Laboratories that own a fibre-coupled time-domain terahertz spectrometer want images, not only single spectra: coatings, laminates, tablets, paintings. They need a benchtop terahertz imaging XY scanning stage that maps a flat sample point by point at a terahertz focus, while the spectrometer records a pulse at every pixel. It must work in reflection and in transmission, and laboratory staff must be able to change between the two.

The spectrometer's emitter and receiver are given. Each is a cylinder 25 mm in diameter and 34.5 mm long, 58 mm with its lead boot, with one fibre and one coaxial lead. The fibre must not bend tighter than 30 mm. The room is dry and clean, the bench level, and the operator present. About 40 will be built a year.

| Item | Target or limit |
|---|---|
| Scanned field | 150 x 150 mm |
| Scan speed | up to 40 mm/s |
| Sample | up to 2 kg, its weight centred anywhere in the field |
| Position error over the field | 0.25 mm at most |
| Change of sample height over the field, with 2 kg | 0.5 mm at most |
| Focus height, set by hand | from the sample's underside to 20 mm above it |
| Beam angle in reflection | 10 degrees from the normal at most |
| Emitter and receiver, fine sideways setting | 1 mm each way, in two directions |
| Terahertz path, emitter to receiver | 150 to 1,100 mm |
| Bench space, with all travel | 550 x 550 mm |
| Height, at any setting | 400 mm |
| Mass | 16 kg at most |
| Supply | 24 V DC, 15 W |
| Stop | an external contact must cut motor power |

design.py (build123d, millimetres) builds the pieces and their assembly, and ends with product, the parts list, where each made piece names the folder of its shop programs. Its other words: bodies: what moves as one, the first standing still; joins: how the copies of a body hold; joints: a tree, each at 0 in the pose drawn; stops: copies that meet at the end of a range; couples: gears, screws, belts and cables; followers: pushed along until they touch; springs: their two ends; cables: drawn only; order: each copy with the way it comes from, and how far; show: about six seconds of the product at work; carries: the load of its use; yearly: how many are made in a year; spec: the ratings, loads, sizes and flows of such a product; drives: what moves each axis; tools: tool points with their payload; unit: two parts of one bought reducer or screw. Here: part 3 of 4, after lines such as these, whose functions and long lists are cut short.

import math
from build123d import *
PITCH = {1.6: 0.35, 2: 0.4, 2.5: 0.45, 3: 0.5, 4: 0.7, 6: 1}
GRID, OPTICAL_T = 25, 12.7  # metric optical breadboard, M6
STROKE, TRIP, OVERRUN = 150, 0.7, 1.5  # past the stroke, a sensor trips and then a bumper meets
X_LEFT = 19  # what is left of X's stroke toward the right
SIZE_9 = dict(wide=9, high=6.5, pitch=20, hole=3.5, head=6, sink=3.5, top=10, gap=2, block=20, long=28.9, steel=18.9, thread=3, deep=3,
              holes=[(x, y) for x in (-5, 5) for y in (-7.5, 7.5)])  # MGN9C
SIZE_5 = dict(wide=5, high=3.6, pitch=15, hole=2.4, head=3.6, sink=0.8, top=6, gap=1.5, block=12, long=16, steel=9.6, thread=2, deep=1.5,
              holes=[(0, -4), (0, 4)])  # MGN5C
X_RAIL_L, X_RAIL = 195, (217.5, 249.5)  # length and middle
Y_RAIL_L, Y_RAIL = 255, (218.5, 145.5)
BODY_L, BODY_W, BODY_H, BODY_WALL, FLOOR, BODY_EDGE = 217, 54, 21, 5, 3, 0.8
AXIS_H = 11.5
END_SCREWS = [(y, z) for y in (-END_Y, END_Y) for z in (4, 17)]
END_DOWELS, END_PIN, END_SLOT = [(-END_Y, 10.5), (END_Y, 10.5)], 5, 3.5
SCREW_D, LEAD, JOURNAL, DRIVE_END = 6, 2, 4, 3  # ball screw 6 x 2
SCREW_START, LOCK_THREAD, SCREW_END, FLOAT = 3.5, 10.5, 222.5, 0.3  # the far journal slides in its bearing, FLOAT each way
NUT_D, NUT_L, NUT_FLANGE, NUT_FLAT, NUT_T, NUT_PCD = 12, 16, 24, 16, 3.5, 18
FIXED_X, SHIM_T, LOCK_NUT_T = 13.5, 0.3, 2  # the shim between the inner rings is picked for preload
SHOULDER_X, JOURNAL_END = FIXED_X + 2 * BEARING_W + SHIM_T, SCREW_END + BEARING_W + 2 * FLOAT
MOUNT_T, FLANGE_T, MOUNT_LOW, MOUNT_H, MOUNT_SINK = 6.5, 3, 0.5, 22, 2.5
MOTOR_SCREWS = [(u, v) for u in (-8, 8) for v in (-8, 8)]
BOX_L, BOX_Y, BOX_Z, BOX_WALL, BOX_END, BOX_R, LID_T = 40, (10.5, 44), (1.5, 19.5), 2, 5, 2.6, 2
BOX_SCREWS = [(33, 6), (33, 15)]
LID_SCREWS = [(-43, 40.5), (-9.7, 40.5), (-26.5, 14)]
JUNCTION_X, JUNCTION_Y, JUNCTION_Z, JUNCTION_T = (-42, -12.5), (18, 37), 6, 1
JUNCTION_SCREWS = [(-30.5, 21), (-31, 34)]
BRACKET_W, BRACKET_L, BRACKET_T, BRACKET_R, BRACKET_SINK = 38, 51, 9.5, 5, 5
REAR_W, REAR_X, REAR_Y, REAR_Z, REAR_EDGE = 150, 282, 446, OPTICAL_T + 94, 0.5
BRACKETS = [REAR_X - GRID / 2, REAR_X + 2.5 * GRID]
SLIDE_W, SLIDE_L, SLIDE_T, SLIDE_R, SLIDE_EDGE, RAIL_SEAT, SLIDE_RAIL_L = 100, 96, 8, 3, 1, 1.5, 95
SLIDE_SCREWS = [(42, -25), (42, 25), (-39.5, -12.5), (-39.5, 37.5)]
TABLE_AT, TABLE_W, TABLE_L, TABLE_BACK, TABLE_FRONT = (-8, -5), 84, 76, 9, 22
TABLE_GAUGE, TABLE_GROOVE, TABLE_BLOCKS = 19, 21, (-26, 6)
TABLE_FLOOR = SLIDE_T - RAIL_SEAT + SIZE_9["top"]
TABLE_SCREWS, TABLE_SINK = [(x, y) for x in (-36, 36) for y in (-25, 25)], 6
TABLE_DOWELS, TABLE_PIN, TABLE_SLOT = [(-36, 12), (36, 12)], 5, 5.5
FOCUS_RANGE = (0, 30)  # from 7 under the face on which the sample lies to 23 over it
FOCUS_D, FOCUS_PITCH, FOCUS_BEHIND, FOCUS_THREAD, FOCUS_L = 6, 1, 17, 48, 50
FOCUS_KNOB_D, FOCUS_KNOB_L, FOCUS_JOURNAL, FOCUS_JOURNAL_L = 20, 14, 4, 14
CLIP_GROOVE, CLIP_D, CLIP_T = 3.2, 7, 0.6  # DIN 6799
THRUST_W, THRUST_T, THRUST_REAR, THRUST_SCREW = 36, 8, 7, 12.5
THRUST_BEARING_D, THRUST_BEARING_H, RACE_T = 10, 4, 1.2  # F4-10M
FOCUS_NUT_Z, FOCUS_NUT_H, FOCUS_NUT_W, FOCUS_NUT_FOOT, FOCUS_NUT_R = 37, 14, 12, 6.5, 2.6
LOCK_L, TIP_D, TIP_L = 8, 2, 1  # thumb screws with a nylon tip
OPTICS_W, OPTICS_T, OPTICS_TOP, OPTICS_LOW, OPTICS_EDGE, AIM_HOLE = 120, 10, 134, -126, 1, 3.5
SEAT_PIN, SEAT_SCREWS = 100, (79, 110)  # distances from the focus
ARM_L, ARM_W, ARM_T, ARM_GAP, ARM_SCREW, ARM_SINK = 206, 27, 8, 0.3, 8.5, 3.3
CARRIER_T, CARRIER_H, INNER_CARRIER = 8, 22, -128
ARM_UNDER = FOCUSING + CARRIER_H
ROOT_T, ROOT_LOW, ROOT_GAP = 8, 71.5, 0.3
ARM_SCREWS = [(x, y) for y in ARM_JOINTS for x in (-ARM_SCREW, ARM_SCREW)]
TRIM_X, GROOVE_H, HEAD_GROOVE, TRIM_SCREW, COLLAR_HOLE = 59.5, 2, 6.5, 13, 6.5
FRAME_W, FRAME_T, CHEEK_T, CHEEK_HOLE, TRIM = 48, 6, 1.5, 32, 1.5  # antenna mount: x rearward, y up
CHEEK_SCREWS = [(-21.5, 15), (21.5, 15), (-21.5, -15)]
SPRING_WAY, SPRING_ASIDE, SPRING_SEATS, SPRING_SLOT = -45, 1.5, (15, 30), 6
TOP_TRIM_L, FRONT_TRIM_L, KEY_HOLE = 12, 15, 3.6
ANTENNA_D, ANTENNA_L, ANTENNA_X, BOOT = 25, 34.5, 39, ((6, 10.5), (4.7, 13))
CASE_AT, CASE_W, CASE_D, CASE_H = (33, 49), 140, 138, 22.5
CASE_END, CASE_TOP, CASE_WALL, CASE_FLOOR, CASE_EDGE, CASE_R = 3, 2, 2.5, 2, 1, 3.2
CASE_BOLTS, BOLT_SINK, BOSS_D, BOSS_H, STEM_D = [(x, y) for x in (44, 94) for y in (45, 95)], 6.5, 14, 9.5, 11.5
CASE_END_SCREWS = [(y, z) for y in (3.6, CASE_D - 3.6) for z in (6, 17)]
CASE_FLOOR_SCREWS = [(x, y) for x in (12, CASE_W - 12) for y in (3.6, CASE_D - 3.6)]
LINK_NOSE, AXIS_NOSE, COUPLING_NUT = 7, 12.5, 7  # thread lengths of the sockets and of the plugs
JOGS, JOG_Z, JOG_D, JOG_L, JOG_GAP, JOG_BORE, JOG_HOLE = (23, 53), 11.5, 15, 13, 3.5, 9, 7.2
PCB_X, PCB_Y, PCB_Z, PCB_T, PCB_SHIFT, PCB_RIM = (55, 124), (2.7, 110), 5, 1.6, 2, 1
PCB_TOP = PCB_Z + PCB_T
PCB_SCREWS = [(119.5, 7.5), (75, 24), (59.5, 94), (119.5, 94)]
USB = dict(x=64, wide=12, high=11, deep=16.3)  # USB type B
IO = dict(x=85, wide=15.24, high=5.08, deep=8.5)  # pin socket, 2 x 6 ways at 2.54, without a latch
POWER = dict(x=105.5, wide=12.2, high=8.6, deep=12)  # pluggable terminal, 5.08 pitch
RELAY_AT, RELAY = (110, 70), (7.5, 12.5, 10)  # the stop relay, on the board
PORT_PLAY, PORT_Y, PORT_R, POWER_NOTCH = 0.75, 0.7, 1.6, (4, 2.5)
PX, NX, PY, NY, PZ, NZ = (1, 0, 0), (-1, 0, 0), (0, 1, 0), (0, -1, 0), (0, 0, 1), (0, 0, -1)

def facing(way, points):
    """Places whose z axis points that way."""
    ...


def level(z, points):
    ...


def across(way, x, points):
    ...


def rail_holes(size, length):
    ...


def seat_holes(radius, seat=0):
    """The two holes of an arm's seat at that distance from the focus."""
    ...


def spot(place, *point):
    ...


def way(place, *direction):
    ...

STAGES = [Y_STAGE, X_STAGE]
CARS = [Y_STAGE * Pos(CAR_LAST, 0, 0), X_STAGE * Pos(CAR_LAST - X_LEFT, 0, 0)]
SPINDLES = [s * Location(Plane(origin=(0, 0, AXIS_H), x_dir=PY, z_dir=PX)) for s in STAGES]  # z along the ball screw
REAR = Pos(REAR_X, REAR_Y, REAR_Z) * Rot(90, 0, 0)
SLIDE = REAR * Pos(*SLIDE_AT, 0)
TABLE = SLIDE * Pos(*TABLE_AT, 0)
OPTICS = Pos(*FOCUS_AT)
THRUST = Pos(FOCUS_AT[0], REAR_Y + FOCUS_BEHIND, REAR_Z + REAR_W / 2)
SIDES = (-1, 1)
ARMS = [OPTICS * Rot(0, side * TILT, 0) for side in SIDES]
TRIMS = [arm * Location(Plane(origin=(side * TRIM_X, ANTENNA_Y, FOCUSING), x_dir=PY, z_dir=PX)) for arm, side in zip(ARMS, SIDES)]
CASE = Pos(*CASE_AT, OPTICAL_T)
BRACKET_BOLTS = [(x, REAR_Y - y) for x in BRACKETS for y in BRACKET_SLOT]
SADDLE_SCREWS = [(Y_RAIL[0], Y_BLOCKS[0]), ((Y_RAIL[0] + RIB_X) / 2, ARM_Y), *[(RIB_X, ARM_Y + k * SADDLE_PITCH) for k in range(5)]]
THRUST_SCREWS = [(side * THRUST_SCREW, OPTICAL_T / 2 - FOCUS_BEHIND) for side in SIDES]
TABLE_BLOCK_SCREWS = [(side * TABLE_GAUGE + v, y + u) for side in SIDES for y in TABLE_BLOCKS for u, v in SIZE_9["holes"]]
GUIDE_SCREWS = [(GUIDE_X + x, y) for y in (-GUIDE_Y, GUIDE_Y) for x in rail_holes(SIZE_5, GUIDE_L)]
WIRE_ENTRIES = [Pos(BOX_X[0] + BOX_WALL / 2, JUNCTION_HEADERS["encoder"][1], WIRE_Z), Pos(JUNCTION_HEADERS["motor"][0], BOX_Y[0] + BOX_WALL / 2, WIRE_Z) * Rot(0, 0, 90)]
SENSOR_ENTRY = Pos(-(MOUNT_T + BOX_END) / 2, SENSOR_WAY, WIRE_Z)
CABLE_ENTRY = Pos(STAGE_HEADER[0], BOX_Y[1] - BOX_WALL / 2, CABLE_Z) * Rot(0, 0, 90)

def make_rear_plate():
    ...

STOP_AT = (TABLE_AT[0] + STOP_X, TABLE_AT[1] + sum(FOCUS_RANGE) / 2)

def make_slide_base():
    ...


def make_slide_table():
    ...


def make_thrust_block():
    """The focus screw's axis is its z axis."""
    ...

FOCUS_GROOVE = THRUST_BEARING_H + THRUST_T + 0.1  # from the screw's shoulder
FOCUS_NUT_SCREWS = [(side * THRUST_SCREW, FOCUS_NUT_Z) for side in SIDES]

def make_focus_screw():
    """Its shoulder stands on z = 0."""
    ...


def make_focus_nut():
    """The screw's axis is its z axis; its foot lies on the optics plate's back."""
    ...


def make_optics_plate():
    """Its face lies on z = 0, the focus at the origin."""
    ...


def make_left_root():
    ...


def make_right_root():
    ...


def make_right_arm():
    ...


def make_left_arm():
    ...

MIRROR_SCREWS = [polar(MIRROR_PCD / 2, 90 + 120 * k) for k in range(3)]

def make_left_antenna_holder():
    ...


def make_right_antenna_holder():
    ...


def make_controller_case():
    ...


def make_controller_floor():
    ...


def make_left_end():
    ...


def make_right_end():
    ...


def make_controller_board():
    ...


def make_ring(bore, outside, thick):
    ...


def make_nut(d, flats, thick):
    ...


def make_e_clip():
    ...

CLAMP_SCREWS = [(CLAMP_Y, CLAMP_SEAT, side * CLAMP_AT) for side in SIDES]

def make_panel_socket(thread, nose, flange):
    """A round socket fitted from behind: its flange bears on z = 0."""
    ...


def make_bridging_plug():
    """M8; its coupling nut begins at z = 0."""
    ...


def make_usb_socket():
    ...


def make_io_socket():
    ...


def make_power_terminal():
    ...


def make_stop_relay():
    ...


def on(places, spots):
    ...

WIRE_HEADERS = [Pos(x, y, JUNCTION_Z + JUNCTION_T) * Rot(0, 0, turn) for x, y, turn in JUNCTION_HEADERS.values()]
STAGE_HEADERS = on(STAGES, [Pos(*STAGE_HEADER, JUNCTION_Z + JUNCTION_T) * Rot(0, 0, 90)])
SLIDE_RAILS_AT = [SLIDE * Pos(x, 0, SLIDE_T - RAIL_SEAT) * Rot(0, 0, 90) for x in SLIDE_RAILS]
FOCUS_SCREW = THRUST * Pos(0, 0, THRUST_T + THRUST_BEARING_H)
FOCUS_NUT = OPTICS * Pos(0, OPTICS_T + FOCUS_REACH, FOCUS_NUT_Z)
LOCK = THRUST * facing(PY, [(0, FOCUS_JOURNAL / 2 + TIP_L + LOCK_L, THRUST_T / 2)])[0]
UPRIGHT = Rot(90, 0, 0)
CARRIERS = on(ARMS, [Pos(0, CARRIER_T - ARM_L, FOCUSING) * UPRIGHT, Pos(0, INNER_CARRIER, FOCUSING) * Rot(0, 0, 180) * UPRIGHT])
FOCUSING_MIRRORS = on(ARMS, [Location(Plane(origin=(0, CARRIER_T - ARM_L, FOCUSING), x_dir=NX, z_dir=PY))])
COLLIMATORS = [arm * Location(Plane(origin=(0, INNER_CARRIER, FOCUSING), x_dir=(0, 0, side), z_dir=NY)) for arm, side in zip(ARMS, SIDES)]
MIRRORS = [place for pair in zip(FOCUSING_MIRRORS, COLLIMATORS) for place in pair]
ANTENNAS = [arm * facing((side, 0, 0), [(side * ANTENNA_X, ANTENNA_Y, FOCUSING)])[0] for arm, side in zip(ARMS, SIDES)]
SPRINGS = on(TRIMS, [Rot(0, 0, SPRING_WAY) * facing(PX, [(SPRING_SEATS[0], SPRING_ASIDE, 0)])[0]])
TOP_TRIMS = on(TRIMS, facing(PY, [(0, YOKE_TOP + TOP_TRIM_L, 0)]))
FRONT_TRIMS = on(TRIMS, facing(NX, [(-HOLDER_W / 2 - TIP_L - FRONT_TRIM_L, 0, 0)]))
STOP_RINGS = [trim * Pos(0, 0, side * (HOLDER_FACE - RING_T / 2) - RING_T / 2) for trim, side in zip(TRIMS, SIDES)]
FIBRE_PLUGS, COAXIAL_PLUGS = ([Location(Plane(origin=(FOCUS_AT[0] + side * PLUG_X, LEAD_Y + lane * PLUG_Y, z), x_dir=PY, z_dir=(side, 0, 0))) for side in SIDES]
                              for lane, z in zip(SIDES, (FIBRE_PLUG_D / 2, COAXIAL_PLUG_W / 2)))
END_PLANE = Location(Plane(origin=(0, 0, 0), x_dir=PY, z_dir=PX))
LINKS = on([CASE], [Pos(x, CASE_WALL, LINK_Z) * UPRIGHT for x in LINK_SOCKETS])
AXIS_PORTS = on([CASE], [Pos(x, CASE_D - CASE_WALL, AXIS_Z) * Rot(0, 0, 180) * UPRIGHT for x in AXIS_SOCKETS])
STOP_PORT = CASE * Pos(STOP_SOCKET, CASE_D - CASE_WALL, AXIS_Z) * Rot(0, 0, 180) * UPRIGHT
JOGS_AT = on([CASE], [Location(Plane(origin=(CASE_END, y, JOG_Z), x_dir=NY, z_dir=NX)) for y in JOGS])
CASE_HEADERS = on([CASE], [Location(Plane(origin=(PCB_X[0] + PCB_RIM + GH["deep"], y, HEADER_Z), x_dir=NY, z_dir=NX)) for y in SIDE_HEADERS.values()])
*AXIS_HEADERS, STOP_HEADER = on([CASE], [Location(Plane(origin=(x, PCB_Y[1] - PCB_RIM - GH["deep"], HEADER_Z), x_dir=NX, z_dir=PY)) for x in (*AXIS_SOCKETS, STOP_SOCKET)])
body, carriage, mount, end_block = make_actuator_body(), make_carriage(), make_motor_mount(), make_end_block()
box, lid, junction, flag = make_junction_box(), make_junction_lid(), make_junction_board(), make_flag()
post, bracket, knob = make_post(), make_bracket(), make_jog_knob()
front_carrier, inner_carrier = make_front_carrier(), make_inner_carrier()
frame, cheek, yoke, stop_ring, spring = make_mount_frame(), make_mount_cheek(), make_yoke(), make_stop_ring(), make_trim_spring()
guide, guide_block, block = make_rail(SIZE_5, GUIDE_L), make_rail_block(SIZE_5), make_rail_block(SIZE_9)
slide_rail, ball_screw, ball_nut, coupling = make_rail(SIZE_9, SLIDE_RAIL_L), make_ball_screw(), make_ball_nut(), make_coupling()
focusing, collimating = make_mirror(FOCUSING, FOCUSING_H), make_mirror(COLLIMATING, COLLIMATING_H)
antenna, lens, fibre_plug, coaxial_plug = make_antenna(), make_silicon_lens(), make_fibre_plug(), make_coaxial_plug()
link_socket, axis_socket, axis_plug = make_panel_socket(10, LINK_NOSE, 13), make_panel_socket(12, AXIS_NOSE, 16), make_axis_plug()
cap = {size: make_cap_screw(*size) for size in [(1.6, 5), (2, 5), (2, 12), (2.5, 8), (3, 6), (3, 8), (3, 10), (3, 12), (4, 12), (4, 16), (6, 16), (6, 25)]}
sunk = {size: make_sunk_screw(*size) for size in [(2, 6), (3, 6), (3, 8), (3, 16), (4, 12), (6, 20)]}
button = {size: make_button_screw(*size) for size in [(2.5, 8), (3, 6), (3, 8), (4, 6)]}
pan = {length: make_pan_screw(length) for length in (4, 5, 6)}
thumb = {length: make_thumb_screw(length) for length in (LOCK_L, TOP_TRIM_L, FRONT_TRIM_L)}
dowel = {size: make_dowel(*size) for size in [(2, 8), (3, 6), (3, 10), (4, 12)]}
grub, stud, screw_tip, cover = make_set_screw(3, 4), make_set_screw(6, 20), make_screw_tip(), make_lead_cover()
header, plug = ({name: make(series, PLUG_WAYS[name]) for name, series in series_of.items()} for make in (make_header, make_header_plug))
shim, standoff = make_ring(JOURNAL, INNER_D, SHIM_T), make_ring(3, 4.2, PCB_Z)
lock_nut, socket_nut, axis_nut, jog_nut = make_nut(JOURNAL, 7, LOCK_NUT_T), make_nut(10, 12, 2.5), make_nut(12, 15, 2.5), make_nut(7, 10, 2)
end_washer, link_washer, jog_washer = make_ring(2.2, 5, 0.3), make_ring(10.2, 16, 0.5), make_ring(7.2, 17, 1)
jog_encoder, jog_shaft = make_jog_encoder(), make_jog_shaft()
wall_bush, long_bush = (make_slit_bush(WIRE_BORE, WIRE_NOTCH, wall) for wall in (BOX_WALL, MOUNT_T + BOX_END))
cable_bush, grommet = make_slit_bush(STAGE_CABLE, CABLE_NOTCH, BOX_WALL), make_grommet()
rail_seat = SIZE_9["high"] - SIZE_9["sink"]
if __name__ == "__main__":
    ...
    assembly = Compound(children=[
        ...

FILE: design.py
        *[p * Pos(0, 0, JOURNAL_END + 0.3) * cap[2, 5] for p in SPINDLES],  # Journal screw, thread lock
        *[p * Pos(BODY_L, 0, 0) * end_block for p in STAGES],  # End block
        *[p * dowel[2, 8] for p in on(STAGES, across(NX, END_PIN, END_DOWELS) + across(PX, BODY_L - END_PIN, END_DOWELS))],  # End dowel
        *[p * cap[2.5, 8] for p in on(STAGES, across(NX, -FLANGE_T, END_SCREWS) + across(PX, BODY_L + FLANGE_T, END_SCREWS))],  # End screw
        *[p * box for p in STAGES],  # Junction box
        *[p * cap[2.5, 8] for p in on(STAGES, across(PX, -MOUNT_SINK, BOX_SCREWS))],  # Box screw
        *[p * wall_bush for p in on(STAGES, WIRE_ENTRIES)],  # Motor wire bush
        *[p * SENSOR_ENTRY * long_bush for p in STAGES],  # Sensor wire bush
        *[p * CABLE_ENTRY * cable_bush for p in STAGES],  # Stage cable bush
        *[p * Pos(0, 0, JUNCTION_Z) * junction for p in STAGES],  # Junction board
        *[p * pan[5] for p in on(STAGES, level(JUNCTION_Z + JUNCTION_T, JUNCTION_SCREWS))],  # Junction board screw
        *[p * header["motor"] for p in on(STAGES, WIRE_HEADERS[:1])],  # Motor header
        *[p * plug["motor"] for p in on(STAGES, WIRE_HEADERS[:1])],  # Motor plug
        *[p * header["encoder"] for p in on(STAGES, WIRE_HEADERS[1:2])],  # Encoder header
        *[p * plug["encoder"] for p in on(STAGES, WIRE_HEADERS[1:2])],  # Encoder plug
        *[p * header["sensor"] for p in on(STAGES, WIRE_HEADERS[2:])],  # Sensor header
        *[p * plug["sensor"] for p in on(STAGES, WIRE_HEADERS[2:])],  # Sensor plug
        *[p * header["stage"] for p in STAGE_HEADERS],  # Stage header
        *[p * plug["stage"] for p in STAGE_HEADERS],  # Stage plug
        *[p * Pos(0, 0, BOX_Z[1]) * lid for p in STAGES],  # Junction lid
        *[p * sunk[2, 6] for p in on(STAGES, level(BOX_Z[1] + LID_T, LID_SCREWS))],  # Lid screw

        *[Pos(x, REAR_Y, OPTICAL_T) * bracket for x in BRACKETS],  # Bracket
        *[p * cap[6, 16] for p in level(OPTICAL_T + BRACKET_T - BRACKET_SINK, BRACKET_BOLTS)],  # Bracket screw
        REAR * make_rear_plate(),  # Rear plate-1
        *[REAR * Pos(x - REAR_X, (GRID - REAR_W) / 2, BRACKET_T - BRACKET_SINK) * cap[6, 16] for x in BRACKETS],  # Rear plate screw
        SLIDE * make_slide_base(),  # Slide base-1
        *[p * sunk[6, 20] for p in on([SLIDE], level(SLIDE_T, SLIDE_SCREWS))],  # Slide base screw
        SLIDE * Pos(*STOP_AT, 0) * dowel[4, 12],  # Stop pin-1
        *[p * slide_rail for p in SLIDE_RAILS_AT],  # Slide rail
        *[p * cap[3, 8] for p in on(SLIDE_RAILS_AT, level(rail_seat, [(x, 0) for x in rail_holes(SIZE_9, SLIDE_RAIL_L)]))],  # Slide rail screw
        *[p * block for p in on(SLIDE_RAILS_AT, [Pos(TABLE_AT[1] + y, 0, 0) for y in TABLE_BLOCKS])],  # Slide block
        TABLE * make_slide_table(),  # Slide table-1
        *[p * sunk[3, 8] for p in on([TABLE], level(TABLE_FRONT, TABLE_BLOCK_SCREWS))],  # Table screw
        *[p * dowel[3, 10] for p in on([TABLE], level(TABLE_FRONT - TABLE_PIN, TABLE_DOWELS))],  # Table dowel
        FOCUS_NUT * make_focus_nut(),  # Focus nut-1
        *[OPTICS * p * cap[4, 12] for p in facing(PY, [(x, OPTICS_T + FOCUS_NUT_FOOT, z) for x, z in FOCUS_NUT_SCREWS])],  # Focus nut screw
        THRUST * make_thrust_block(),  # Thrust block-1
        *[THRUST * p * cap[4, 16] for p in level(THRUST_T, THRUST_SCREWS)],  # Thrust block screw
        THRUST * Pos(0, 0, THRUST_T) * make_ring(FOCUS_JOURNAL + 0.2, THRUST_BEARING_D, RACE_T),  # Thrust bearing lower race-1
        THRUST * Pos(0, 0, THRUST_T + RACE_T) * make_ring(FOCUS_JOURNAL, THRUST_BEARING_D - 0.2, THRUST_BEARING_H - RACE_T),  # Thrust bearing upper race-1
        FOCUS_SCREW * make_focus_screw(),  # Focus screw-1
        FOCUS_SCREW * Pos(0, 0, -FOCUS_GROOVE - CLIP_T) * Rot(0, 0, -90) * make_e_clip(),  # Focus clip-1
        LOCK * thumb[LOCK_L],  # Lock screw-1
        LOCK * Pos(0, 0, -LOCK_L) * screw_tip,  # Lock screw tip-1

        OPTICS * UPRIGHT * make_optics_plate(),  # Optics plate-1
        *[p * cap[4, 12] for p in on([TABLE], facing(NZ, [(x, y, TABLE_BACK + TABLE_SINK) for x, y in TABLE_SCREWS]))],  # Optics plate screw
        ARMS[0] * UPRIGHT * make_left_root(),  # Left root-1
        ARMS[1] * UPRIGHT * make_right_root(),  # Right root-1
        *[p * dowel[4, 12] for p in on(on(ARMS, [UPRIGHT]), level(ROOT_T - 12, seat_holes(SEAT_PIN)))],  # Locating pin
        *[p * cap[3, 12] for p in on(on(ARMS, [UPRIGHT]), level(ROOT_T - ARM_SINK, [h for r in SEAT_SCREWS for h in seat_holes(r)]))],  # Root screw
        ARMS[0] * Pos(0, 0, ARM_UNDER) * make_left_arm(),  # Left arm-1
        ARMS[1] * Pos(0, 0, ARM_UNDER) * make_right_arm(),  # Right arm-1
        *[p * cap[3, 10] for p in on(ARMS, level(ARM_UNDER + ARM_T - ARM_SINK, ARM_SCREWS))],  # Arm screw
        *[p * front_carrier for p in CARRIERS[::2]],  # Front carrier
        *[p * inner_carrier for p in CARRIERS[1::2]],  # Inner carrier
        *[p * focusing for p in FOCUSING_MIRRORS],  # Focusing mirror
        *[p * collimating for p in COLLIMATORS],  # Collimating mirror
        *[p * sunk[3, 16] for p in on(MIRRORS, facing(NZ, [(x, y, -CARRIER_T) for x, y in MIRROR_SCREWS]))],  # Mirror screw
        *[p * frame for p in TRIMS],  # Mount frame

        *[p * cheek for p in on(TRIMS, [Pos(0, 0, -FRAME_T / 2 - CHEEK_T), Pos(0, 0, FRAME_T / 2)])],  # Mount cheek
        *[p * pan[4] for p in on(TRIMS, [q for s in SIDES for q in facing((0, 0, s), [(x, y, s * (FRAME_T / 2 + CHEEK_T)) for x, y in CHEEK_SCREWS])])],  # Cheek screw
        *[p * button[3, 8] for p in on(TRIMS, facing(PY, [(s * TRIM_SCREW, CARRIER_H + ARM_T - GROOVE_H, 0) for s in SIDES]))],  # Mount screw
        *[p * yoke for p in TRIMS],  # Yoke
        TRIMS[0] * make_left_antenna_holder(),  # Left antenna holder-1
        TRIMS[1] * make_right_antenna_holder(),  # Right antenna holder-1
        *[p * spring for p in SPRINGS],  # Trim spring
        *[p * thumb[TOP_TRIM_L] for p in TOP_TRIMS],  # Top trim screw
        *[p * thumb[FRONT_TRIM_L] for p in FRONT_TRIMS],  # Front trim screw
        *[p * Pos(0, 0, -FRONT_TRIM_L) * screw_tip for p in FRONT_TRIMS],  # Front trim tip
        ANTENNAS[0] * antenna,  # Emitter antenna-1
        ANTENNAS[1] * antenna,  # Receiver antenna-1
        ANTENNAS[0] * lens,  # Emitter lens-1
        ANTENNAS[1] * lens,  # Receiver lens-1
        *[p * stop_ring for p in STOP_RINGS],  # Stop ring
        *[p * fibre_plug for p in FIBRE_PLUGS],  # Fibre plug
        *[p * coaxial_plug for p in COAXIAL_PLUGS],  # Coaxial plug
        *[p * grub for p in on(TRIMS, facing(NY, [(0, -ANTENNA_D / 2 - 4, 0)]))],  # Antenna set screw

        CASE * make_controller_case(),  # Controller case-1
        CASE * make_controller_floor(),  # Controller floor-1
        *[p * sunk[2, 6] for p in on([CASE], facing(NZ, [(x, y, 0) for x, y in CASE_FLOOR_SCREWS]))],  # Floor screw
        CASE * END_PLANE * make_left_end(),  # Left end-1
        CASE * Pos(CASE_W - CASE_END, 0, 0) * END_PLANE * make_right_end(),  # Right end-1
        *[p * button[2.5, 8] for p in on([CASE], across(NX, 0, CASE_END_SCREWS) + across(PX, CASE_W, CASE_END_SCREWS))],  # Case screw
        *[p * cap[6, 25] for p in on([CASE], level(CASE_H - BOLT_SINK, CASE_BOLTS))],  # Controller screw
        *[p * standoff for p in on([CASE], level(0, PCB_SCREWS))],  # Standoff
        CASE * Pos(0, 0, PCB_Z) * make_controller_board(),  # Controller board-1
        *[p * cap[3, 6] for p in on([CASE], level(PCB_TOP, PCB_SCREWS))],  # Board screw
        CASE * Pos(USB["x"], PORT_Y, PCB_TOP) * make_usb_socket(),  # USB socket-1
        CASE * Pos(IO["x"], PORT_Y, PCB_TOP) * make_io_socket(),  # Signal socket-1
        CASE * Pos(POWER["x"], PORT_Y, PCB_TOP) * make_power_terminal(),  # Power terminal-1
        CASE * Pos(*RELAY_AT, PCB_TOP) * make_stop_relay(),  # Stop relay-1
        *[p * header["panel"] for p in CASE_HEADERS],  # Panel header
        *[p * plug["panel"] for p in CASE_HEADERS],  # Panel plug
        STOP_HEADER * header["stop"],  # Stop header-1
        STOP_HEADER * plug["stop"],  # Stop header plug-1
        *[p * header["stage"] for p in AXIS_HEADERS],  # Axis header
        *[p * plug["stage"] for p in AXIS_HEADERS],  # Axis header plug
        *[p * link_socket for p in LINKS],  # Link socket
        *[p * Pos(0, 0, CASE_WALL) * link_washer for p in LINKS],  # Link washer
        *[p * Pos(0, 0, CASE_WALL + 0.5) * socket_nut for p in LINKS],  # Link nut
        STOP_PORT * make_panel_socket(8, AXIS_NOSE, 11),  # Stop socket-1
        STOP_PORT * Pos(0, 0, CASE_WALL) * make_nut(8, 11, 2.5),  # Stop socket nut-1
        STOP_PORT * Pos(0, 0, AXIS_NOSE - COUPLING_NUT) * make_bridging_plug(),  # Stop plug-1
        *[p * axis_socket for p in AXIS_PORTS],  # Axis socket
        *[p * Pos(0, 0, CASE_WALL) * axis_nut for p in AXIS_PORTS],  # Axis socket nut
        *[p * Pos(0, 0, AXIS_NOSE - COUPLING_NUT) * axis_plug for p in AXIS_PORTS],  # Axis plug
        *[p * jog_encoder for p in JOGS_AT],  # Jog encoder
        *[p * jog_shaft for p in JOGS_AT],  # Jog shaft
        *[p * Pos(0, 0, CASE_END) * jog_washer for p in JOGS_AT],  # Jog washer
        *[p * Pos(0, 0, CASE_END + 1) * jog_nut for p in JOGS_AT],  # Jog nut
        *[p * Pos(0, 0, CASE_END + JOG_GAP) * knob for p in JOGS_AT],  # Jog knob
        *[p * grub for p in on(JOGS_AT, facing(PY, [(0, 5.5, CASE_END + JOG_GAP + JOG_BORE / 2)]))],  # Knob screw
    ])


# ================================================================ product
def each(name, count, first=1):
    return [f"{name}-{k}" for k in range(first, first + count)]


def share(k, counts):
    """The copies of the k-th of several like units, by piece."""
    return {name: each(name, count, k * count + 1) for name, count in counts.items()}


def pick(unit, *names):
    return [copy for name in names for copy in unit[name]]


def put(copies, direction=PZ, travel=30):
    return {"put": [copies] if isinstance(copies, str) else list(copies), "from": list(direction), "travel": travel}


def group(name, *steps):
    return {"group": name, "steps": list(steps)}


def made(folder, material="aluminium 6061-T6", finish="#8f8f93 anodised aluminium"):
    return {"folder": folder, "material": material, "finish": finish}


def bought(name, material, finish, grams, *threads):
    return {"bought": name, "material": material, "finish": finish, "grams": grams, **({"threads": list(threads)} if threads else {})}


def thread(male, d, z0, z1, at=(0, 0), pitch=None):
    return {"male": male, "d": d, "pitch": pitch or PITCH[d], "from": [*at, z0], "to": [*at, z1]}


def pan_screw(length):
    return bought(f"precision pan head screw M2 x {length}, JCIS 10-70, cross recess", "stainless steel 304", "stainless steel", 0.13, thread(True, 2, 0, -length))


def thumb_screw(length, tip=""):
    return bought(f"knurled thumb screw M3 x {length}, with collar{tip}, head 12 x 7.5", "stainless steel 303", "#85858f stainless steel", 3.8, thread(True, 3, 0, -length))


def tipped_pair(length):
    screw = thumb_screw(length, " and nylon tip")
    return screw, bought(screw["bought"], "PA6", "white plastic", 0.004)


def rail_pair(name, size, grams, block_grams):
    taps = [thread(False, size["thread"], size["top"], size["top"] - size["deep"], at) for at in size["holes"]]
    return bought(name, "bearing steel", "ground steel", grams), bought(name, "bearing steel", "ground steel", block_grams, *taps)


def header_pair(name, grams):
    return bought(name, "PA6", "#e8e2d0 plastic", grams), bought(name, "PA6", "white plastic", grams / 2)


BLACK, LIGHT, ORANGE = "#26262a anodised aluminium", "#a4a3aa anodised aluminium", "#b9572a anodised aluminium"
MOTOR = "NEMA stepper motor 8, 20 x 38, round shaft 4 cut to 9 long, 0.03 N m, 0.6 A, with optical encoder 200 lines"
BALL_SCREW = "ball screw and nut 6 x 2, thread 200 long, 0.75 kN"
FIXED, FLOATING = "flanged ball bearing F684ZZ, 4 x 9 x 4", "ball bearing MR104ZZ, 4 x 10 x 4"
THRUST_BEARING = "thrust ball bearing F4-10M, 4 x 10 x 4"
EMITTER, RECEIVER = (f"fibre-coupled InGaAs terahertz {kind}, 25 mm module with silicon lens" for kind in ("emitter, 100 V bias", "receiver"))
LINK = "push-pull panel socket, 4 contacts, M10 x 0.75, rear mount, 30 V, 2 A"
AXIS = "panel receptacle with male thread M12 x 1, 12 contacts, rear mount, 30 V, 1.5 A"
STOP = "panel receptacle with male thread M8 x 1, 4 contacts, rear mount, 30 V, 3 A"
JOG = "panel rotary encoder 12 mm with leads, 20 pulses, bush M7 x 6, flatted shaft 6 x 14.5, 5 V"

PIECES = {
    "Breadboard": made("breadboard"), "Post": made("post", "stainless steel 303", "stainless steel"),
    "Deck": made("deck", finish=LIGHT), "Middle plate": made("middle_plate", finish=LIGHT), "Sample plate": made("sample_plate", finish=ORANGE),
    "Y saddle": made("y_saddle"), "Rail spacer": made("rail_spacer"), "Actuator body": made("actuator_body"), "Carriage": made("carriage"),
    "Motor mount": made("motor_mount"), "End block": made("end_block"), "Junction box": made("junction_box"), "Junction lid": made("junction_lid"),
    "Junction board": made("junction_board", "FR4", "green"), "Flag": made("flag", "stainless steel 304", "stainless steel"),
    "Bracket": made("bracket", finish=BLACK), "Rear plate": made("rear_plate"), "Slide base": made("slide_base", finish="#e8872a anodised aluminium"),
    "Slide table": made("slide_table"), "Thrust block": made("thrust_block", "brass C360", "brass"),
    "Focus screw": {**made("focus_screw", "stainless steel 303", "stainless steel"), "threads": [thread(True, FOCUS_D, 0, FOCUS_THREAD, pitch=FOCUS_PITCH)]},
    "Focus nut": {**made("focus_nut", "brass C360", "brass"), "threads": [thread(False, FOCUS_D, FOCUS_NUT_H / 2, -FOCUS_NUT_H / 2, pitch=FOCUS_PITCH)]},
    "Optics plate": made("optics_plate"),
    "Left root": made("left_root"), "Right root": made("right_root"), "Left arm": made("left_arm", finish=LIGHT), "Right arm": made("right_arm", finish=LIGHT),
    "Front carrier": made("front_carrier", finish=LIGHT), "Inner carrier": made("inner_carrier", finish=LIGHT),
    "Mount frame": made("mount_frame"), "Mount cheek": made("mount_cheek"),
    "Yoke": made("yoke", "brass C360", "brass"), "Left antenna holder": made("left_antenna_holder"), "Right antenna holder": made("right_antenna_holder"),
    "Stop ring": made("stop_ring", "stainless steel 304", "stainless steel"), "Trim spring": made("trim_spring", "stainless steel 304", "stainless steel"),
    "Controller case": made("controller_case", finish=BLACK), "Controller floor": made("controller_floor", finish=BLACK),
    "Left end": made("left_end", finish=BLACK), "Right end": made("right_end", finish=BLACK),
    "Controller board": made("controller_board", "FR4", "green"), "Jog knob": made("jog_knob"),
    **{name: {"bought": size, **({"finish": "stainless steel"} if size.startswith("ISO") else {})} for size, names in {
        "ISO4762 M1.6x5": ["Coupling screw"], "ISO4762 M2x5": ["Journal screw, thread lock"], "ISO4762 M2x12": ["Carriage screw, thread lock"], "ISO4762 M2.5x8": ["End screw", "Box screw"],
        "ISO4762 M3x6": ["Y rail screw", "X rail screw", "Board screw"], "ISO4762 M3x8": ["Nut screw", "Slide rail screw"],
        "ISO4762 M3x12": ["Spacer screw", "Y block screw", "Saddle screw", "Root screw"], "ISO4762 M4x12": ["Optics plate screw", "Focus nut screw"], "ISO4762 M4x16": ["Thrust block screw"],
        "ISO4762 M6x16": ["Bracket screw", "Rear plate screw"], "ISO4762 M6x25": ["Controller screw"],
        "ISO10642 M2x6": ["Lid screw", "Floor screw"], "ISO10642 M3x6": ["Foot screw"], "ISO10642 M3x8": ["Plate screw", "Table screw"], "ISO10642 M3x16": ["Mirror screw"],
        "ISO10642 M4x12": ["Deck screw"], "ISO10642 M6x20": ["Slide base screw"], "ISO7380 M2.5x8": ["Case screw"],
        "ISO7380 M3x6": ["Middle plate screw", "Outrigger screw"], "ISO7380 M3x8": ["Mount screw"], "ISO7380 M4x6": ["Clip screw"],
        "ISO4026 M3x4": ["Knob screw", "Antenna set screw"], "ISO4026 M6x20": ["Post stud"], "ISO4035 M4x0.5": ["Lock nut, thread lock"], "ISO7089 M2": ["Journal washer"],
        "ISO2338 2x8": ["End dowel"], "ISO2338 3x6": ["Foot dowel", "Carriage dowel"], "ISO2338 3x10": ["Table dowel"], "ISO2338 4x12": ["Locating pin", "Stop pin"],
        "DIN6799 3.2": ["Focus clip"], "STANDOFF M3x5": ["Standoff"]}.items() for name in names},
    **{name: pan_screw(4) for name in ("Flag screw, thread lock", "Sensor screw", "Cheek screw")}, "Guide screw": pan_screw(5), "Junction board screw": pan_screw(5), "Motor screw, thread lock": pan_screw(6),
    "Arm screw": {"bought": "ISO4762 M3x10", "finish": "blackened steel"},  # class 12.9: the two in the root carry the arm
    "Top trim screw": thumb_screw(TOP_TRIM_L),
    **dict(zip(("Lock screw", "Lock screw tip"), tipped_pair(LOCK_L))), **dict(zip(("Front trim screw", "Front trim tip"), tipped_pair(FRONT_TRIM_L))),
    **dict(zip(("Guide rail", "Guide block"), rail_pair("profile rail and carriages miniature 5, standard, 186 long, 0.54 kN", SIZE_5, 24, 3.5))),
    **dict(zip(("Y rail", "Y rail block"), rail_pair("profile rail and carriages miniature 9, standard, 255 long, 1.86 kN", SIZE_9, 97, 16))),
    **dict(zip(("X rail", "X rail block"), rail_pair("profile rail and carriage miniature 9, standard, 195 long, 1.86 kN", SIZE_9, 74, 16))),
    **dict(zip(("Slide rail", "Slide block"), rail_pair("profile rail and carriages miniature 9, standard, 95 long, 1.86 kN", SIZE_9, 36, 16))),
    "Ball screw": bought(BALL_SCREW, "bearing steel", "bright steel", 44, thread(True, SCREW_D, SHOULDER_X, SCREW_END, pitch=LEAD),
                         thread(True, JOURNAL, LOCK_THREAD, FIXED_X + 1, pitch=0.5), thread(False, 2, JOURNAL_END, JOURNAL_END - 6)),
    "Ball nut": bought(BALL_SCREW, "bearing steel", "grey steel", 15, thread(False, SCREW_D, NUT_T, NUT_T - NUT_L, pitch=LEAD)),
    "Fixed bearing outer ring": bought(FIXED, "bearing steel", "bright steel", 0.8), "Fixed bearing inner ring": bought(FIXED, "bearing steel", "bright steel", 0.35),
    "Floating bearing outer ring": bought(FLOATING, "bearing steel", "bright steel", 1), "Floating bearing inner ring": bought(FLOATING, "bearing steel", "bright steel", 0.35),
    "Thrust bearing lower race": bought(THRUST_BEARING, "bearing steel", "bright steel", 0.5), "Thrust bearing upper race": bought(THRUST_BEARING, "bearing steel", "bright steel", 1),
    "Preload shim": bought("shim ring 4 x 5.6 x 0.3, stainless", "stainless steel 304", "stainless steel", 0.03),
    "Coupling": bought("flexible slit clamp coupling 12 x 13, bores 4 and 3, 0.4 N m", "aluminium 7075-T6", "aluminium", 3,
                       *[{"male": False, "d": 1.6, "pitch": 0.35, "from": [x, -0.2, z], "to": [x, -4.5, z]} for x, _, z in CLAMP_SCREWS]),
    "Motor stator": bought(MOTOR, "laminated steel", "#8a8a8c paint", 64, *[thread(False, 2, 0, -2.5, at) for at in MOTOR_SCREWS]),
    "Motor rotor": bought(MOTOR, "steel", "ground steel", 17), "Motor encoder": bought(MOTOR, "PC", "#8a8a8c plastic", 8), "Encoder disc": bought(MOTOR, "aluminium", "aluminium", 0.5),
    "Limit sensor": bought("optical slot limit switch, 1.8 mm gap, 5 V, normally closed, three-core lead", "PC", "black plastic", 0.5),
    "Home bumper": bought("polyurethane buffer ring 12.2 x 16 x 4.7, 90 Shore A", "polyurethane rubber", "#d8c27a rubber", 0.5),
    "End bumper": bought("polyurethane buffer ring 8 x 11.8 x 6, 90 Shore A", "polyurethane rubber", "#d8c27a rubber", 0.4),
    "Motor wire bush": bought("slit slide-in cable bush, bore 2.6, for a 3.5 notch in a 2 wall, silicone", "silicone", "black rubber", 0.03),
    "Sensor wire bush": bought("slit slide-in cable bush, bore 2.6, for a 3.5 notch in an 11.5 wall, silicone", "silicone", "black rubber", 0.1),
    "Stage cable bush": bought("slit slide-in strain relief bush, for a 5 cable and a 7 notch in a 2 wall, silicone", "silicone", "black rubber", 0.1),
    "Lead cover": bought("self-adhesive polyester strip 4.5 x 0.2, 180 long", "PET", "black plastic", 0.2),
    "Stage cable clip": bought("nylon P-clip 5 mm, 10 wide, M4, black", "PA6", "black plastic", 0.6),
    "Antenna lead clip": bought("nylon P-clip 4 mm, 10 wide, M4, black", "PA6", "black plastic", 0.55),
    "Deck grommet": {**bought("rubber grommet for a 20 mm hole, 20 x 15, 4 mm panel", "rubber", "black rubber", 2.2), "flexible": True},
    "Focusing mirror": {**bought("off-axis parabolic mirror 25.4 mm, 90 degrees, focal length 101.6, protected gold", "aluminium", BLACK, 23,
                                 *[thread(False, 3, 0, 9, at) for at in MIRROR_SCREWS]), "inside": "aluminium"},
    "Collimating mirror": {**bought("off-axis parabolic mirror 25.4 mm, 90 degrees, focal length 50.8, protected gold", "aluminium", BLACK, 27,
                                    *[thread(False, 3, 0, 9, at) for at in MIRROR_SCREWS]), "inside": "aluminium"},
    "Emitter antenna": bought(EMITTER, "aluminium", "#141414 anodised aluminium", 45), "Emitter lens": bought(EMITTER, "silicon", "dark grey steel", 0.6),
    "Receiver antenna": bought(RECEIVER, "aluminium", "#141414 anodised aluminium", 45), "Receiver lens": bought(RECEIVER, "silicon", "dark grey steel", 0.6),
    "Fibre plug": bought("FC/APC plug on an antenna's fibre pigtail", "brass, nickel plated", "#3f8f55 plastic", 4),
    "Coaxial plug": bought("SMA plug on an antenna's coaxial lead, 250 V", "brass, gold plated", "brass", 3),
    "Stop socket": bought(STOP, "brass, nickel plated", "nickel", 5, thread(True, 8, 0, AXIS_NOSE, pitch=1)),
    "Stop socket nut": bought("panel nut M8 x 1, 11 across flats", "brass, nickel plated", "nickel", 1, thread(False, 8, 0, 2.5, pitch=1)),
    "Stop plug": bought("bridging plug M8, 4 pins, 1 joined to 2, with coupling nut", "TPU", "black plastic", 5, thread(False, 8, 0, COUPLING_NUT, pitch=1)),
    "Link socket": bought(LINK, "brass, nickel plated", "#30364f metal", 6, thread(True, 10, 0, LINK_NOSE, pitch=0.75)),
    "Link nut": bought("panel nut M10 x 0.75, 12 across flats", "brass, nickel plated", "#30364f metal", 1, thread(False, 10, 0, 2.5, pitch=0.75)),
    "Link washer": bought("shim ring 10 x 16 x 0.5, steel, DIN 988", "steel", "bright steel", 0.5),
    "Axis socket": bought(AXIS, "brass, nickel plated", "nickel", 12, thread(True, 12, 0, AXIS_NOSE, pitch=1)),
    "Axis socket nut": bought("panel nut M12 x 1, 15 across flats", "brass, nickel plated", "nickel", 1.7, thread(False, 12, 0, 2.5, pitch=1)),
    "Axis plug": bought("circular cable plug M12 A, 12 pins, straight, shielded, with coupling nut, 30 V, 1.5 A", "TPU", "black plastic", 14, thread(False, 12, 0, COUPLING_NUT, pitch=1)),
    "USB socket": bought("USB type B socket, right angle, through-hole", "tinned steel", "bright steel", 3.5),
    "Signal socket": bought("pin socket 2.54 mm, 2 x 6 ways, right angle, one way blocked as a key, 3 A", "PA6", "#22384a plastic", 1),
    "Power terminal": bought("pluggable terminal header 5.08 mm, 2 ways, right angle, 12 A", "PA6", "#4fae62 plastic", 1.2),
    "Stop relay": bought("signal relay 12.5 x 7.5 x 10, 5 V coil, one changeover contact, 1 A at 24 V DC", "PA6", "black plastic", 2),
    **dict(zip(("Motor header", "Motor plug"), header_pair("JST SH connector, 4 ways, top entry, 1 A", 0.1))),
    **dict(zip(("Encoder header", "Encoder plug"), header_pair("JST SH connector, 5 ways, top entry, 1 A", 0.12))),
    **dict(zip(("Sensor header", "Sensor plug"), header_pair("JST SH connector, 3 ways, top entry, 1 A", 0.1))),
    **dict(zip(("Stage header", "Stage plug"), header_pair("JST GH connector, 10 ways, top entry, 1 A", 0.4))),
    **dict(zip(("Axis header", "Axis header plug"), header_pair("JST GH connector, 10 ways, side entry, 1 A", 0.4))),
    **dict(zip(("Panel header", "Panel plug"), header_pair("JST GH connector, 4 ways, side entry, 1 A", 0.2))),
    **dict(zip(("Stop header", "Stop header plug"), header_pair("JST GH connector, 3 ways, side entry, 1 A", 0.17))),
    "Jog encoder": bought(JOG, "zinc", "zinc", 3, thread(True, 7, 0, CASE_END + 3, pitch=0.75)), "Jog shaft": bought(JOG, "aluminium", "aluminium", 1.3),
    "Jog washer": bought("dress washer 7.2 x 17 x 1, black", "aluminium", BLACK, 0.5),
    "Jog nut": bought("panel nut M7 x 0.75, 10 across flats", "steel", "blackened steel", 0.7, thread(False, 7, 0, 2, pitch=0.75)),
}

# Copies in one actuator: what stands, what rides on the carriage and what turns with the screw.
STANDING = {"Actuator body": 1, "Foot screw": 6, "Foot dowel": 2, "Lead cover": 1, "Guide rail": 2, "Guide screw": len(GUIDE_SCREWS), "Limit sensor": 2, "Sensor screw": 2, "Home bumper": 1, "End bumper": 1,
            "Motor mount": 1, "Fixed bearing outer ring": 2, "Motor stator": 1, "Motor encoder": 1, "Motor screw, thread lock": 4, "Floating bearing outer ring": 1, "End block": 1,
            "End dowel": 4, "End screw": 8, "Junction box": 1, "Box screw": 2, "Motor wire bush": 2, "Sensor wire bush": 1, "Stage cable bush": 1, "Junction board": 1, "Junction board screw": 2,
            "Motor header": 1, "Motor plug": 1, "Encoder header": 1, "Encoder plug": 1, "Sensor header": 2, "Sensor plug": 2, "Stage header": 1, "Stage plug": 1, "Junction lid": 1, "Lid screw": 3}
RIDING = {"Guide block": 4, "Carriage": 1, "Carriage screw, thread lock": 8, "Flag": 2, "Flag screw, thread lock": 2, "Ball nut": 1, "Nut screw": 2}
TURNING = {"Ball screw": 1, "Fixed bearing inner ring": 2, "Preload shim": 2, "Lock nut, thread lock": 1, "Coupling": 1, "Coupling screw": 2, "Motor rotor": 1, "Encoder disc": 1,
           "Floating bearing inner ring": 1, "Journal washer": 1, "Journal screw, thread lock": 1}
ACTUATORS = [share(k, STANDING | RIDING | TURNING) for k in range(2)]
ON_ARM = {"Locating pin": 2, "Root screw": 4, "Arm screw": 6, "Front carrier": 1, "Inner carrier": 1, "Focusing mirror": 1, "Collimating mirror": 1, "Mirror screw": 6,
          "Mount frame": 1, "Mount cheek": 2, "Cheek screw": 6, "Mount screw": 2, "Trim spring": 1}
HANDS, KINDS = ("Left", "Right"), ("Emitter", "Receiver")
HEADS = [share(k, ON_ARM) for k in range(2)]
Y_RAIL_SCREWS, X_RAIL_SCREWS = each("Y rail screw", len(rail_holes(SIZE_9, Y_RAIL_L))), each("X rail screw", len(rail_holes(SIZE_9, X_RAIL_L)))

# The arms are fixed in the reflection seats. For transmission they are unscrewed and pinned above and below the sample, which is no joint
BODIES = {
    "frame": ["Breadboard-1"],
    "y screw": pick(ACTUATORS[0], *TURNING),
    "y table": [*pick(ACTUATORS[0], *RIDING), *pick(ACTUATORS[1], *STANDING), "Middle plate-1", *each("Middle plate screw", 4), *each("Carriage dowel", 2), *each("Y rail block", 2),
                "Y saddle-1", *each("Saddle screw", len(SADDLE_SCREWS)), *each("Y block screw", 8), "X rail-1", *X_RAIL_SCREWS, "Stage cable clip-1", "Clip screw-1"],
    "x screw": pick(ACTUATORS[1], *TURNING),
    "x table": [*pick(ACTUATORS[1], *RIDING), "Sample plate-1", *each("Plate screw", 4), *each("Outrigger screw", 2), "X rail block-1", "Rail spacer-1", *each("Spacer screw", 4)],
    "head": ["Slide table-1", *each("Slide block", 4), *each("Table screw", 16), *each("Table dowel", 2), "Optics plate-1", *each("Optics plate screw", 4), "Focus nut-1", *each("Focus nut screw", 2),
             *each("Antenna lead clip", 2), *each("Clip screw", 2, 3), *[c for head, hand in zip(HEADS, HANDS) for c in (f"{hand} root-1", f"{hand} arm-1", *pick(head, *ON_ARM))]],
    "focus screw": ["Focus screw-1", "Focus clip-1", "Thrust bearing upper race-1"],
    "focus lock": ["Lock screw-1", "Lock screw tip-1"],
}
JOINTS = [
    # X and Y range over the scan field; their sensors and bumpers lie just beyond it.
    {"name": "y", "type": "slide", "on": "frame", "moves": "y table", "at": spot(CARS[0], 0, 0, AXIS_H), "axis": PY, "range": [0, STROKE]},
    {"name": "y screw", "type": "hinge", "on": "frame", "moves": "y screw", "at": spot(SPINDLES[0], 0, 0, FIXED_X), "axis": PY},
    {"name": "x", "type": "slide", "on": "y table", "moves": "x table", "at": spot(CARS[1], 0, 0, AXIS_H), "axis": PX, "range": [X_LEFT - STROKE, X_LEFT]},
    {"name": "x screw", "type": "hinge", "on": "y table", "moves": "x screw", "at": spot(SPINDLES[1], 0, 0, FIXED_X), "axis": PX},
    {"name": "focus screw", "type": "hinge", "on": "frame", "moves": "focus screw", "at": spot(FOCUS_SCREW, 0, 0, 0), "axis": NZ,
     "range": [v * 360 / FOCUS_PITCH for v in FOCUS_RANGE], "after": {"focus lock": 180}, "holds_by": ["Lock screw tip-1", "Focus screw-1"]},
    {"name": "focus", "type": "slide", "on": "frame", "moves": "head", "at": spot(TABLE, 0, 0, TABLE_FLOOR), "axis": PZ, "range": list(FOCUS_RANGE), "after": {"focus lock": 180}},
    {"name": "focus lock", "type": "screw", "on": "frame", "moves": "focus lock", "at": spot(LOCK, 0, 0, 0), "axis": PY, "pitch": PITCH[3], "range": [0, 360]},  # turned further, it comes out
]
JOINS = [
    *[[pin, "Deck-1", "press"] for pin in ACTUATORS[0]["Foot dowel"]], *[[pin, "Middle plate-1", "press"] for pin in ACTUATORS[1]["Foot dowel"]],
    ["Stop pin-1", "Slide base-1", "press"], *[[pin, "Slide table-1", "press"] for pin in each("Table dowel", 2)], *[[pin, "Carriage-1", "press"] for pin in each("Carriage dowel", 2)],
    *[[standoff_copy, "Controller floor-1", "press"] for standoff_copy in each("Standoff", 4)],  # self-clinched
    *[[part, "Controller board-1", "solder"] for part in ("USB socket-1", "Signal socket-1", "Power terminal-1", "Stop relay-1", *each("Panel header", len(CASE_HEADERS)), "Stop header-1", *each("Axis header", 2))],
]
for unit in ACTUATORS:
    JOINS += [[pin, *unit["Actuator body"], "press"] for pin in unit["End dowel"]]
    JOINS += [[*pick(unit, "Home bumper", "Motor mount"), "press"], [*pick(unit, "End bumper", "End block"), "press"]]
    # The outer rings sit in N7 seats, between a push and a light press fit
    JOINS += [[ring, *unit["Motor mount"], "press"] for ring in unit["Fixed bearing outer ring"]]
    JOINS += [[*unit["Floating bearing outer ring"], *unit["End block"], "press"]]
    JOINS += [[*pick(unit, "Lead cover", "Actuator body"), "glue"]]
    JOINS += [[*unit["Coupling"], shaft, "clamp"] for shaft in pick(unit, "Motor rotor", "Ball screw")]
    JOINS += [[part, *unit["Junction board"], "solder"] for part in pick(unit, "Motor header", "Encoder header", "Sensor header", "Stage header")]

FOLLOWERS, SPRING_LIST = [], []
# The range is the holder's travel. Backed out further, a trim screw lifts off the holder and in the end comes out
# Yoke, holder and both screws run in damping grease, as does the focus screw. The holder follows its top screw up to a friction of 0.65 at the front screw's nylon tip
TRIM_TURNS = [side * TRIM * 360 / PITCH[3] for side in SIDES]
for k, (hand, kind, trim) in enumerate(zip(HANDS, KINDS, TRIMS)):
    name, n = kind.lower(), k + 1
    up, rear = way(trim, *PY), way(trim, *PX)
    BODIES |= {f"{name} yoke": [f"Yoke-{n}"], name: [f"{hand} antenna holder-1", f"{kind} antenna-1", f"{kind} lens-1", f"Stop ring-{n}", f"Antenna set screw-{n}"],
               f"{name} top screw": [f"Top trim screw-{n}"], f"{name} front screw": [f"Front trim screw-{n}", f"Front trim tip-{n}"]}
    JOINTS += [
        {"name": f"{name} top screw", "type": "screw", "on": "head", "moves": f"{name} top screw", "at": spot(TOP_TRIMS[k], 0, 0, 0), "axis": up, "pitch": PITCH[3], "range": TRIM_TURNS},
        {"name": f"{name} front screw", "type": "screw", "on": "head", "moves": f"{name} front screw", "at": spot(FRONT_TRIMS[k], 0, 0, 0), "axis": rear, "pitch": PITCH[3], "range": TRIM_TURNS},
        {"name": f"{name} height", "type": "slide", "on": "head", "moves": f"{name} yoke", "at": spot(trim, 0, 0, 0), "axis": up, "range": [-TRIM, TRIM]},
        {"name": f"{name} depth", "type": "slide", "on": f"{name} yoke", "moves": name, "at": spot(trim, 0, 0, 0), "axis": rear, "range": [-TRIM, TRIM]},
    ]
    FOLLOWERS += [{"joint": f"{name} height", "between": [f"Yoke-{n}", f"Top trim screw-{n}"], "toward": 1},
                  {"joint": f"{name} depth", "between": [f"{hand} antenna holder-1", f"Front trim tip-{n}"], "toward": -1}]
    SPRING_LIST.append({"copy": f"Trim spring-{n}", "from": [name, spot(SPRINGS[k], 0, 0, 0)], "to": ["head", spot(SPRINGS[k], 0, 0, SPRING_SEATS[1] - SPRING_SEATS[0])]})
    JOINS += [[pin, f"{hand} root-1", "press"] for pin in HEADS[k]["Locating pin"]]
    JOINS += [[f"{kind} lens-1", f"{kind} antenna-1", "glue"]]  # bonded by the antenna's maker
    JOINS += [[f"Stop ring-{n}", f"{kind} antenna-1", "glue"]]  # set once, on the greatest signal
for n, (axis, jog) in enumerate(zip("yx", JOGS_AT), 1):
    BODIES[f"{axis} jog knob"] = [f"Jog shaft-{n}", f"Jog knob-{n}", f"Knob screw-{n}"]
    JOINTS.append({"name": f"{axis} jog knob", "type": "hinge", "on": "frame", "moves": f"{axis} jog knob", "at": spot(jog, 0, 0, 0), "axis": NX})


def actuator_steps(k):
    """Builds an actuator aside and screws it down."""
    u, tag = ACTUATORS[k], "yx"[k]
    out, back = way(STAGES[k], *PX), way(STAGES[k], *NX)
    off_pins = way(STAGES[k], -4, 0, 0)
    bearing = lambda i: [u["Fixed bearing outer ring"][i], u["Fixed bearing inner ring"][i]]
    headers = [put([h, p], PZ, 10) for h, p in zip(pick(u, "Motor header", "Encoder header", "Sensor header", "Stage header"), pick(u, "Motor plug", "Encoder plug", "Sensor plug", "Stage plug"))]
    return [
        group(f"{tag} mount", put(u["Motor mount"]), put(u["Home bumper"], out, 8)),
        group(f"{tag} end", put(u["End block"]), put(u["End bumper"], back, 8)),
        group(f"{tag} drive", put(u["Carriage"]), put(u["Flag"][0], back, 10), put(u["Flag screw, thread lock"][0], back, 10), put(u["Flag"][1], out, 10), put(u["Flag screw, thread lock"][1], out, 10),
              put(pick(u, "Ball screw", "Ball nut"), out, 215),
              put(bearing(1), back, 22), put(u["Preload shim"][1], back, 18), put(f"@{tag} mount", back, 24), put(bearing(0), back, 28), put(u["Preload shim"][0], back, 24),
              put(u["Lock nut, thread lock"], back, 24), put(u["Coupling"], back, 20), put(pick(u, "Motor stator", "Motor rotor", "Motor encoder", "Encoder disc"), back, 12),
              {"put": u["Motor screw, thread lock"], "path": [[35 * v for v in out], [0, 0, 30]]}, put(u["Coupling screw"], PZ, 16)),
        group(f"{tag} junction board", put(u["Junction board"]), *headers),
        group(f"{tag} actuator", put(u["Actuator body"]), put(u["End dowel"][:2], back, 15), put(u["End dowel"][2:], out, 15), put(u["Guide rail"]), put(u["Guide screw"]),
              put(u["Guide block"][::2], out, 70), put(u["Guide block"][1::2], out, 70), put(u["Limit sensor"][1]), put(u["Lead cover"], back, 215), put(u["Limit sensor"][0]), put(u["Sensor screw"]),
              {"put": [f"@{tag} drive"], "path": [off_pins, [0, 0, 30]], "aside": dict.fromkeys(u["Guide block"], off_pins)},
              put(u["End screw"][:4], back, 15), put(u["Carriage screw, thread lock"]), put(u["Nut screw"], out, 12),
              put(f"@{tag} end", out, 15), put(u["End screw"][4:], out, 20),
              put(pick(u, "Floating bearing outer ring", "Floating bearing inner ring"), out, 10), put(u["Journal washer"], out, 5), put(u["Journal screw, thread lock"], out, 10),
              put(u["Junction box"], way(STAGES[k], *PY)), put(u["Box screw"], out, 12), put(f"@{tag} junction board"), put(u["Junction board screw"]),
              put(pick(u, "Motor wire bush", "Sensor wire bush", "Stage cable bush"), PZ, 10), put(u["Junction lid"]), put(u["Lid screw"])),
        put(u["Foot dowel"]), put(f"@{tag} actuator"), put(u["Foot screw"]),
    ]


def arm_steps(k):
    """Builds an optical arm aside and pins it to the optics plate."""
    u, hand, n = HEADS[k], HANDS[k], k + 1
    up, down, right, left = (way(ARMS[k], *v) for v in (PZ, NZ, PX, NX))
    return [
        group(f"{hand} mount", put(u["Mount frame"]), put(u["Mount cheek"][0], left, 10), put(u["Cheek screw"][:3], left, 10), put(f"Yoke-{n}", right, 10),
              put(f"{hand} antenna holder-1", right, 10), put(u["Trim spring"], right, 10), put(u["Mount cheek"][1], right, 10), put(u["Cheek screw"][3:], right, 10)),
        group(f"{hand} front mirror", put(u["Front carrier"]), put(u["Focusing mirror"], PY, 10), put(u["Mirror screw"][:3], NY, 20)),
        group(f"{hand} inner mirror", put(u["Inner carrier"]), put(u["Collimating mirror"], NY, 10), put(u["Mirror screw"][3:], PY, 20)),
        group(f"{hand} optics", put(f"{hand} root-1"), put(u["Locating pin"], PY, 15), put(f"{hand} arm-1", up, 15), put(f"@{hand} front mirror", down, 15), put(f"@{hand} inner mirror", down, 15),
              put(u["Arm screw"], up, 20), put(f"@{hand} mount", down, 15), put(u["Mount screw"], up, 15), put(f"Top trim screw-{n}", up, 20), put([f"Front trim screw-{n}", f"Front trim tip-{n}"], NY, 20)),
        put(f"@{hand} optics", NY, 20), put(u["Root screw"], NY, 20),
        group(f"{hand} antenna", put([f"{KINDS[k]} antenna-1", f"{KINDS[k]} lens-1"]), put(f"Stop ring-{n}", (left, right)[k], 40)),
        put(f"@{hand} antenna", (left, right)[k], 40), put(f"Antenna set screw-{n}", down, 15),
    ]


def pairs(first, second, count, direction, travel):
    return [put([f"{first}-{n}", f"{second}-{n}"], direction, travel) for n in range(1, count + 1)]


ORDER = [
    put("Breadboard-1"),
    group("board", put("Controller board-1"), put(["USB socket-1", "Signal socket-1", "Power terminal-1", "Stop relay-1"]),
          *pairs("Panel header", "Panel plug", len(CASE_HEADERS), PZ, 10), put(["Stop header-1", "Stop header plug-1"], PZ, 10), *pairs("Axis header", "Axis header plug", 2, PZ, 10)),
    group("chassis", put("Controller floor-1"), put(each("Standoff", 4), NZ, 10), put("@board"), put(each("Board screw", 4))),
    group("jog panel", put("Left end-1"), *pairs("Jog encoder", "Jog shaft", 2, PX, 20), put(each("Jog washer", 2), NX, 20), put(each("Jog nut", 2), NX, 20),
          put(each("Jog knob", 2), NX, 15), put(each("Knob screw", 2), PZ, 10)),
    group("controller", put("Controller case-1"), put(each("Link socket", 2), PY, 10), put(each("Link washer", 2), NY, 10), put(each("Link nut", 2), NY, 10),
          put([*each("Axis socket", 2), "Stop socket-1"], NY, 14), put([*each("Axis socket nut", 2), "Stop socket nut-1"], PY, 15),
          {"put": ["@chassis"], "path": [[0, PCB_SHIFT, 0], [0, 0, -30]]}, put(each("Floor screw", 4), NZ, 10),
          put("@jog panel", NX, 15), put(each("Case screw", 4), NX, 12), put("Right end-1", PX, 10), put(each("Case screw", 4, 5), PX, 12)),
    put("@controller"), put(each("Controller screw", 4)), put([*each("Axis plug", 2), "Stop plug-1"], PY, 15),
    put(each("Post stud", 4)), put(each("Post", 4)),
    group("deck", put("Deck-1"), put(each("Deck grommet", 2)), put("Stage cable clip-2"), put("Clip screw-2")),
    put("@deck"), put(each("Deck screw", 4)),
    *actuator_steps(0),
    put("Y rail-1"), put(Y_RAIL_SCREWS), put("Y rail block-2", NY, 110), put("Y rail block-1", NY, 70), put(each("Carriage dowel", 2)),
    group("middle", put("Middle plate-1"), put("Y saddle-1", NZ), put(each("Saddle screw", len(SADDLE_SCREWS)), NZ), put("Stage cable clip-1", NZ), put("Clip screw-1", NZ)),
    put("@middle"), put(each("Middle plate screw", 4)), put(each("Y block screw", 8)),
    *actuator_steps(1),
    put("X rail-1"), put(X_RAIL_SCREWS), put("X rail block-1", PX, 55), put("Rail spacer-1"), put(each("Spacer screw", 4)),
    put("Sample plate-1"), put(each("Plate screw", 4)), put(each("Outrigger screw", 2)),
    put(each("Bracket", 2)), put(each("Bracket screw", 4)), put("Rear plate-1", PY), put(each("Rear plate screw", 2), NY),
    put("Slide base-1", NY), put(each("Slide base screw", 4), NY), put("Stop pin-1", NY), put(each("Slide rail", 2), NY), put(each("Slide rail screw", 10), NY),
    put(["Slide block-1", "Slide block-3"], PZ, 100), put(["Slide block-2", "Slide block-4"], PZ, 70),
    group("table", put("Slide table-1"), put(each("Table dowel", 2), NY)),
    put("@table", NY), put(each("Table screw", 16), NY),
    put("Optics plate-1", NY), put(each("Optics plate screw", 4), PY, 50), put("Focus nut-1", PY), put(each("Focus nut screw", 2), PY),
    put("Thrust block-1", PY), put(["Thrust bearing lower race-1", "Thrust bearing upper race-1"], PY, 15), put("Focus screw-1", PZ, 35), put("Focus clip-1", PY, 12),
    put(each("Thrust block screw", 2)), put(["Lock screw-1", "Lock screw tip-1"], PY, 15), put(each("Antenna lead clip", 2), PY), put(each("Clip screw", 2, 3), PY),
    *arm_steps(0), *arm_steps(1), put(each("Fibre plug", 2), PY), put(each("Coaxial plug", 2), PY),
]


def cable(d, finish, *points):
    """Each point: body, place, point and direction in that place."""
    return {"d": d, "finish": finish, "through": [[body_name, spot(place, *p), way(place, *v)] for body_name, place, p, v in points]}
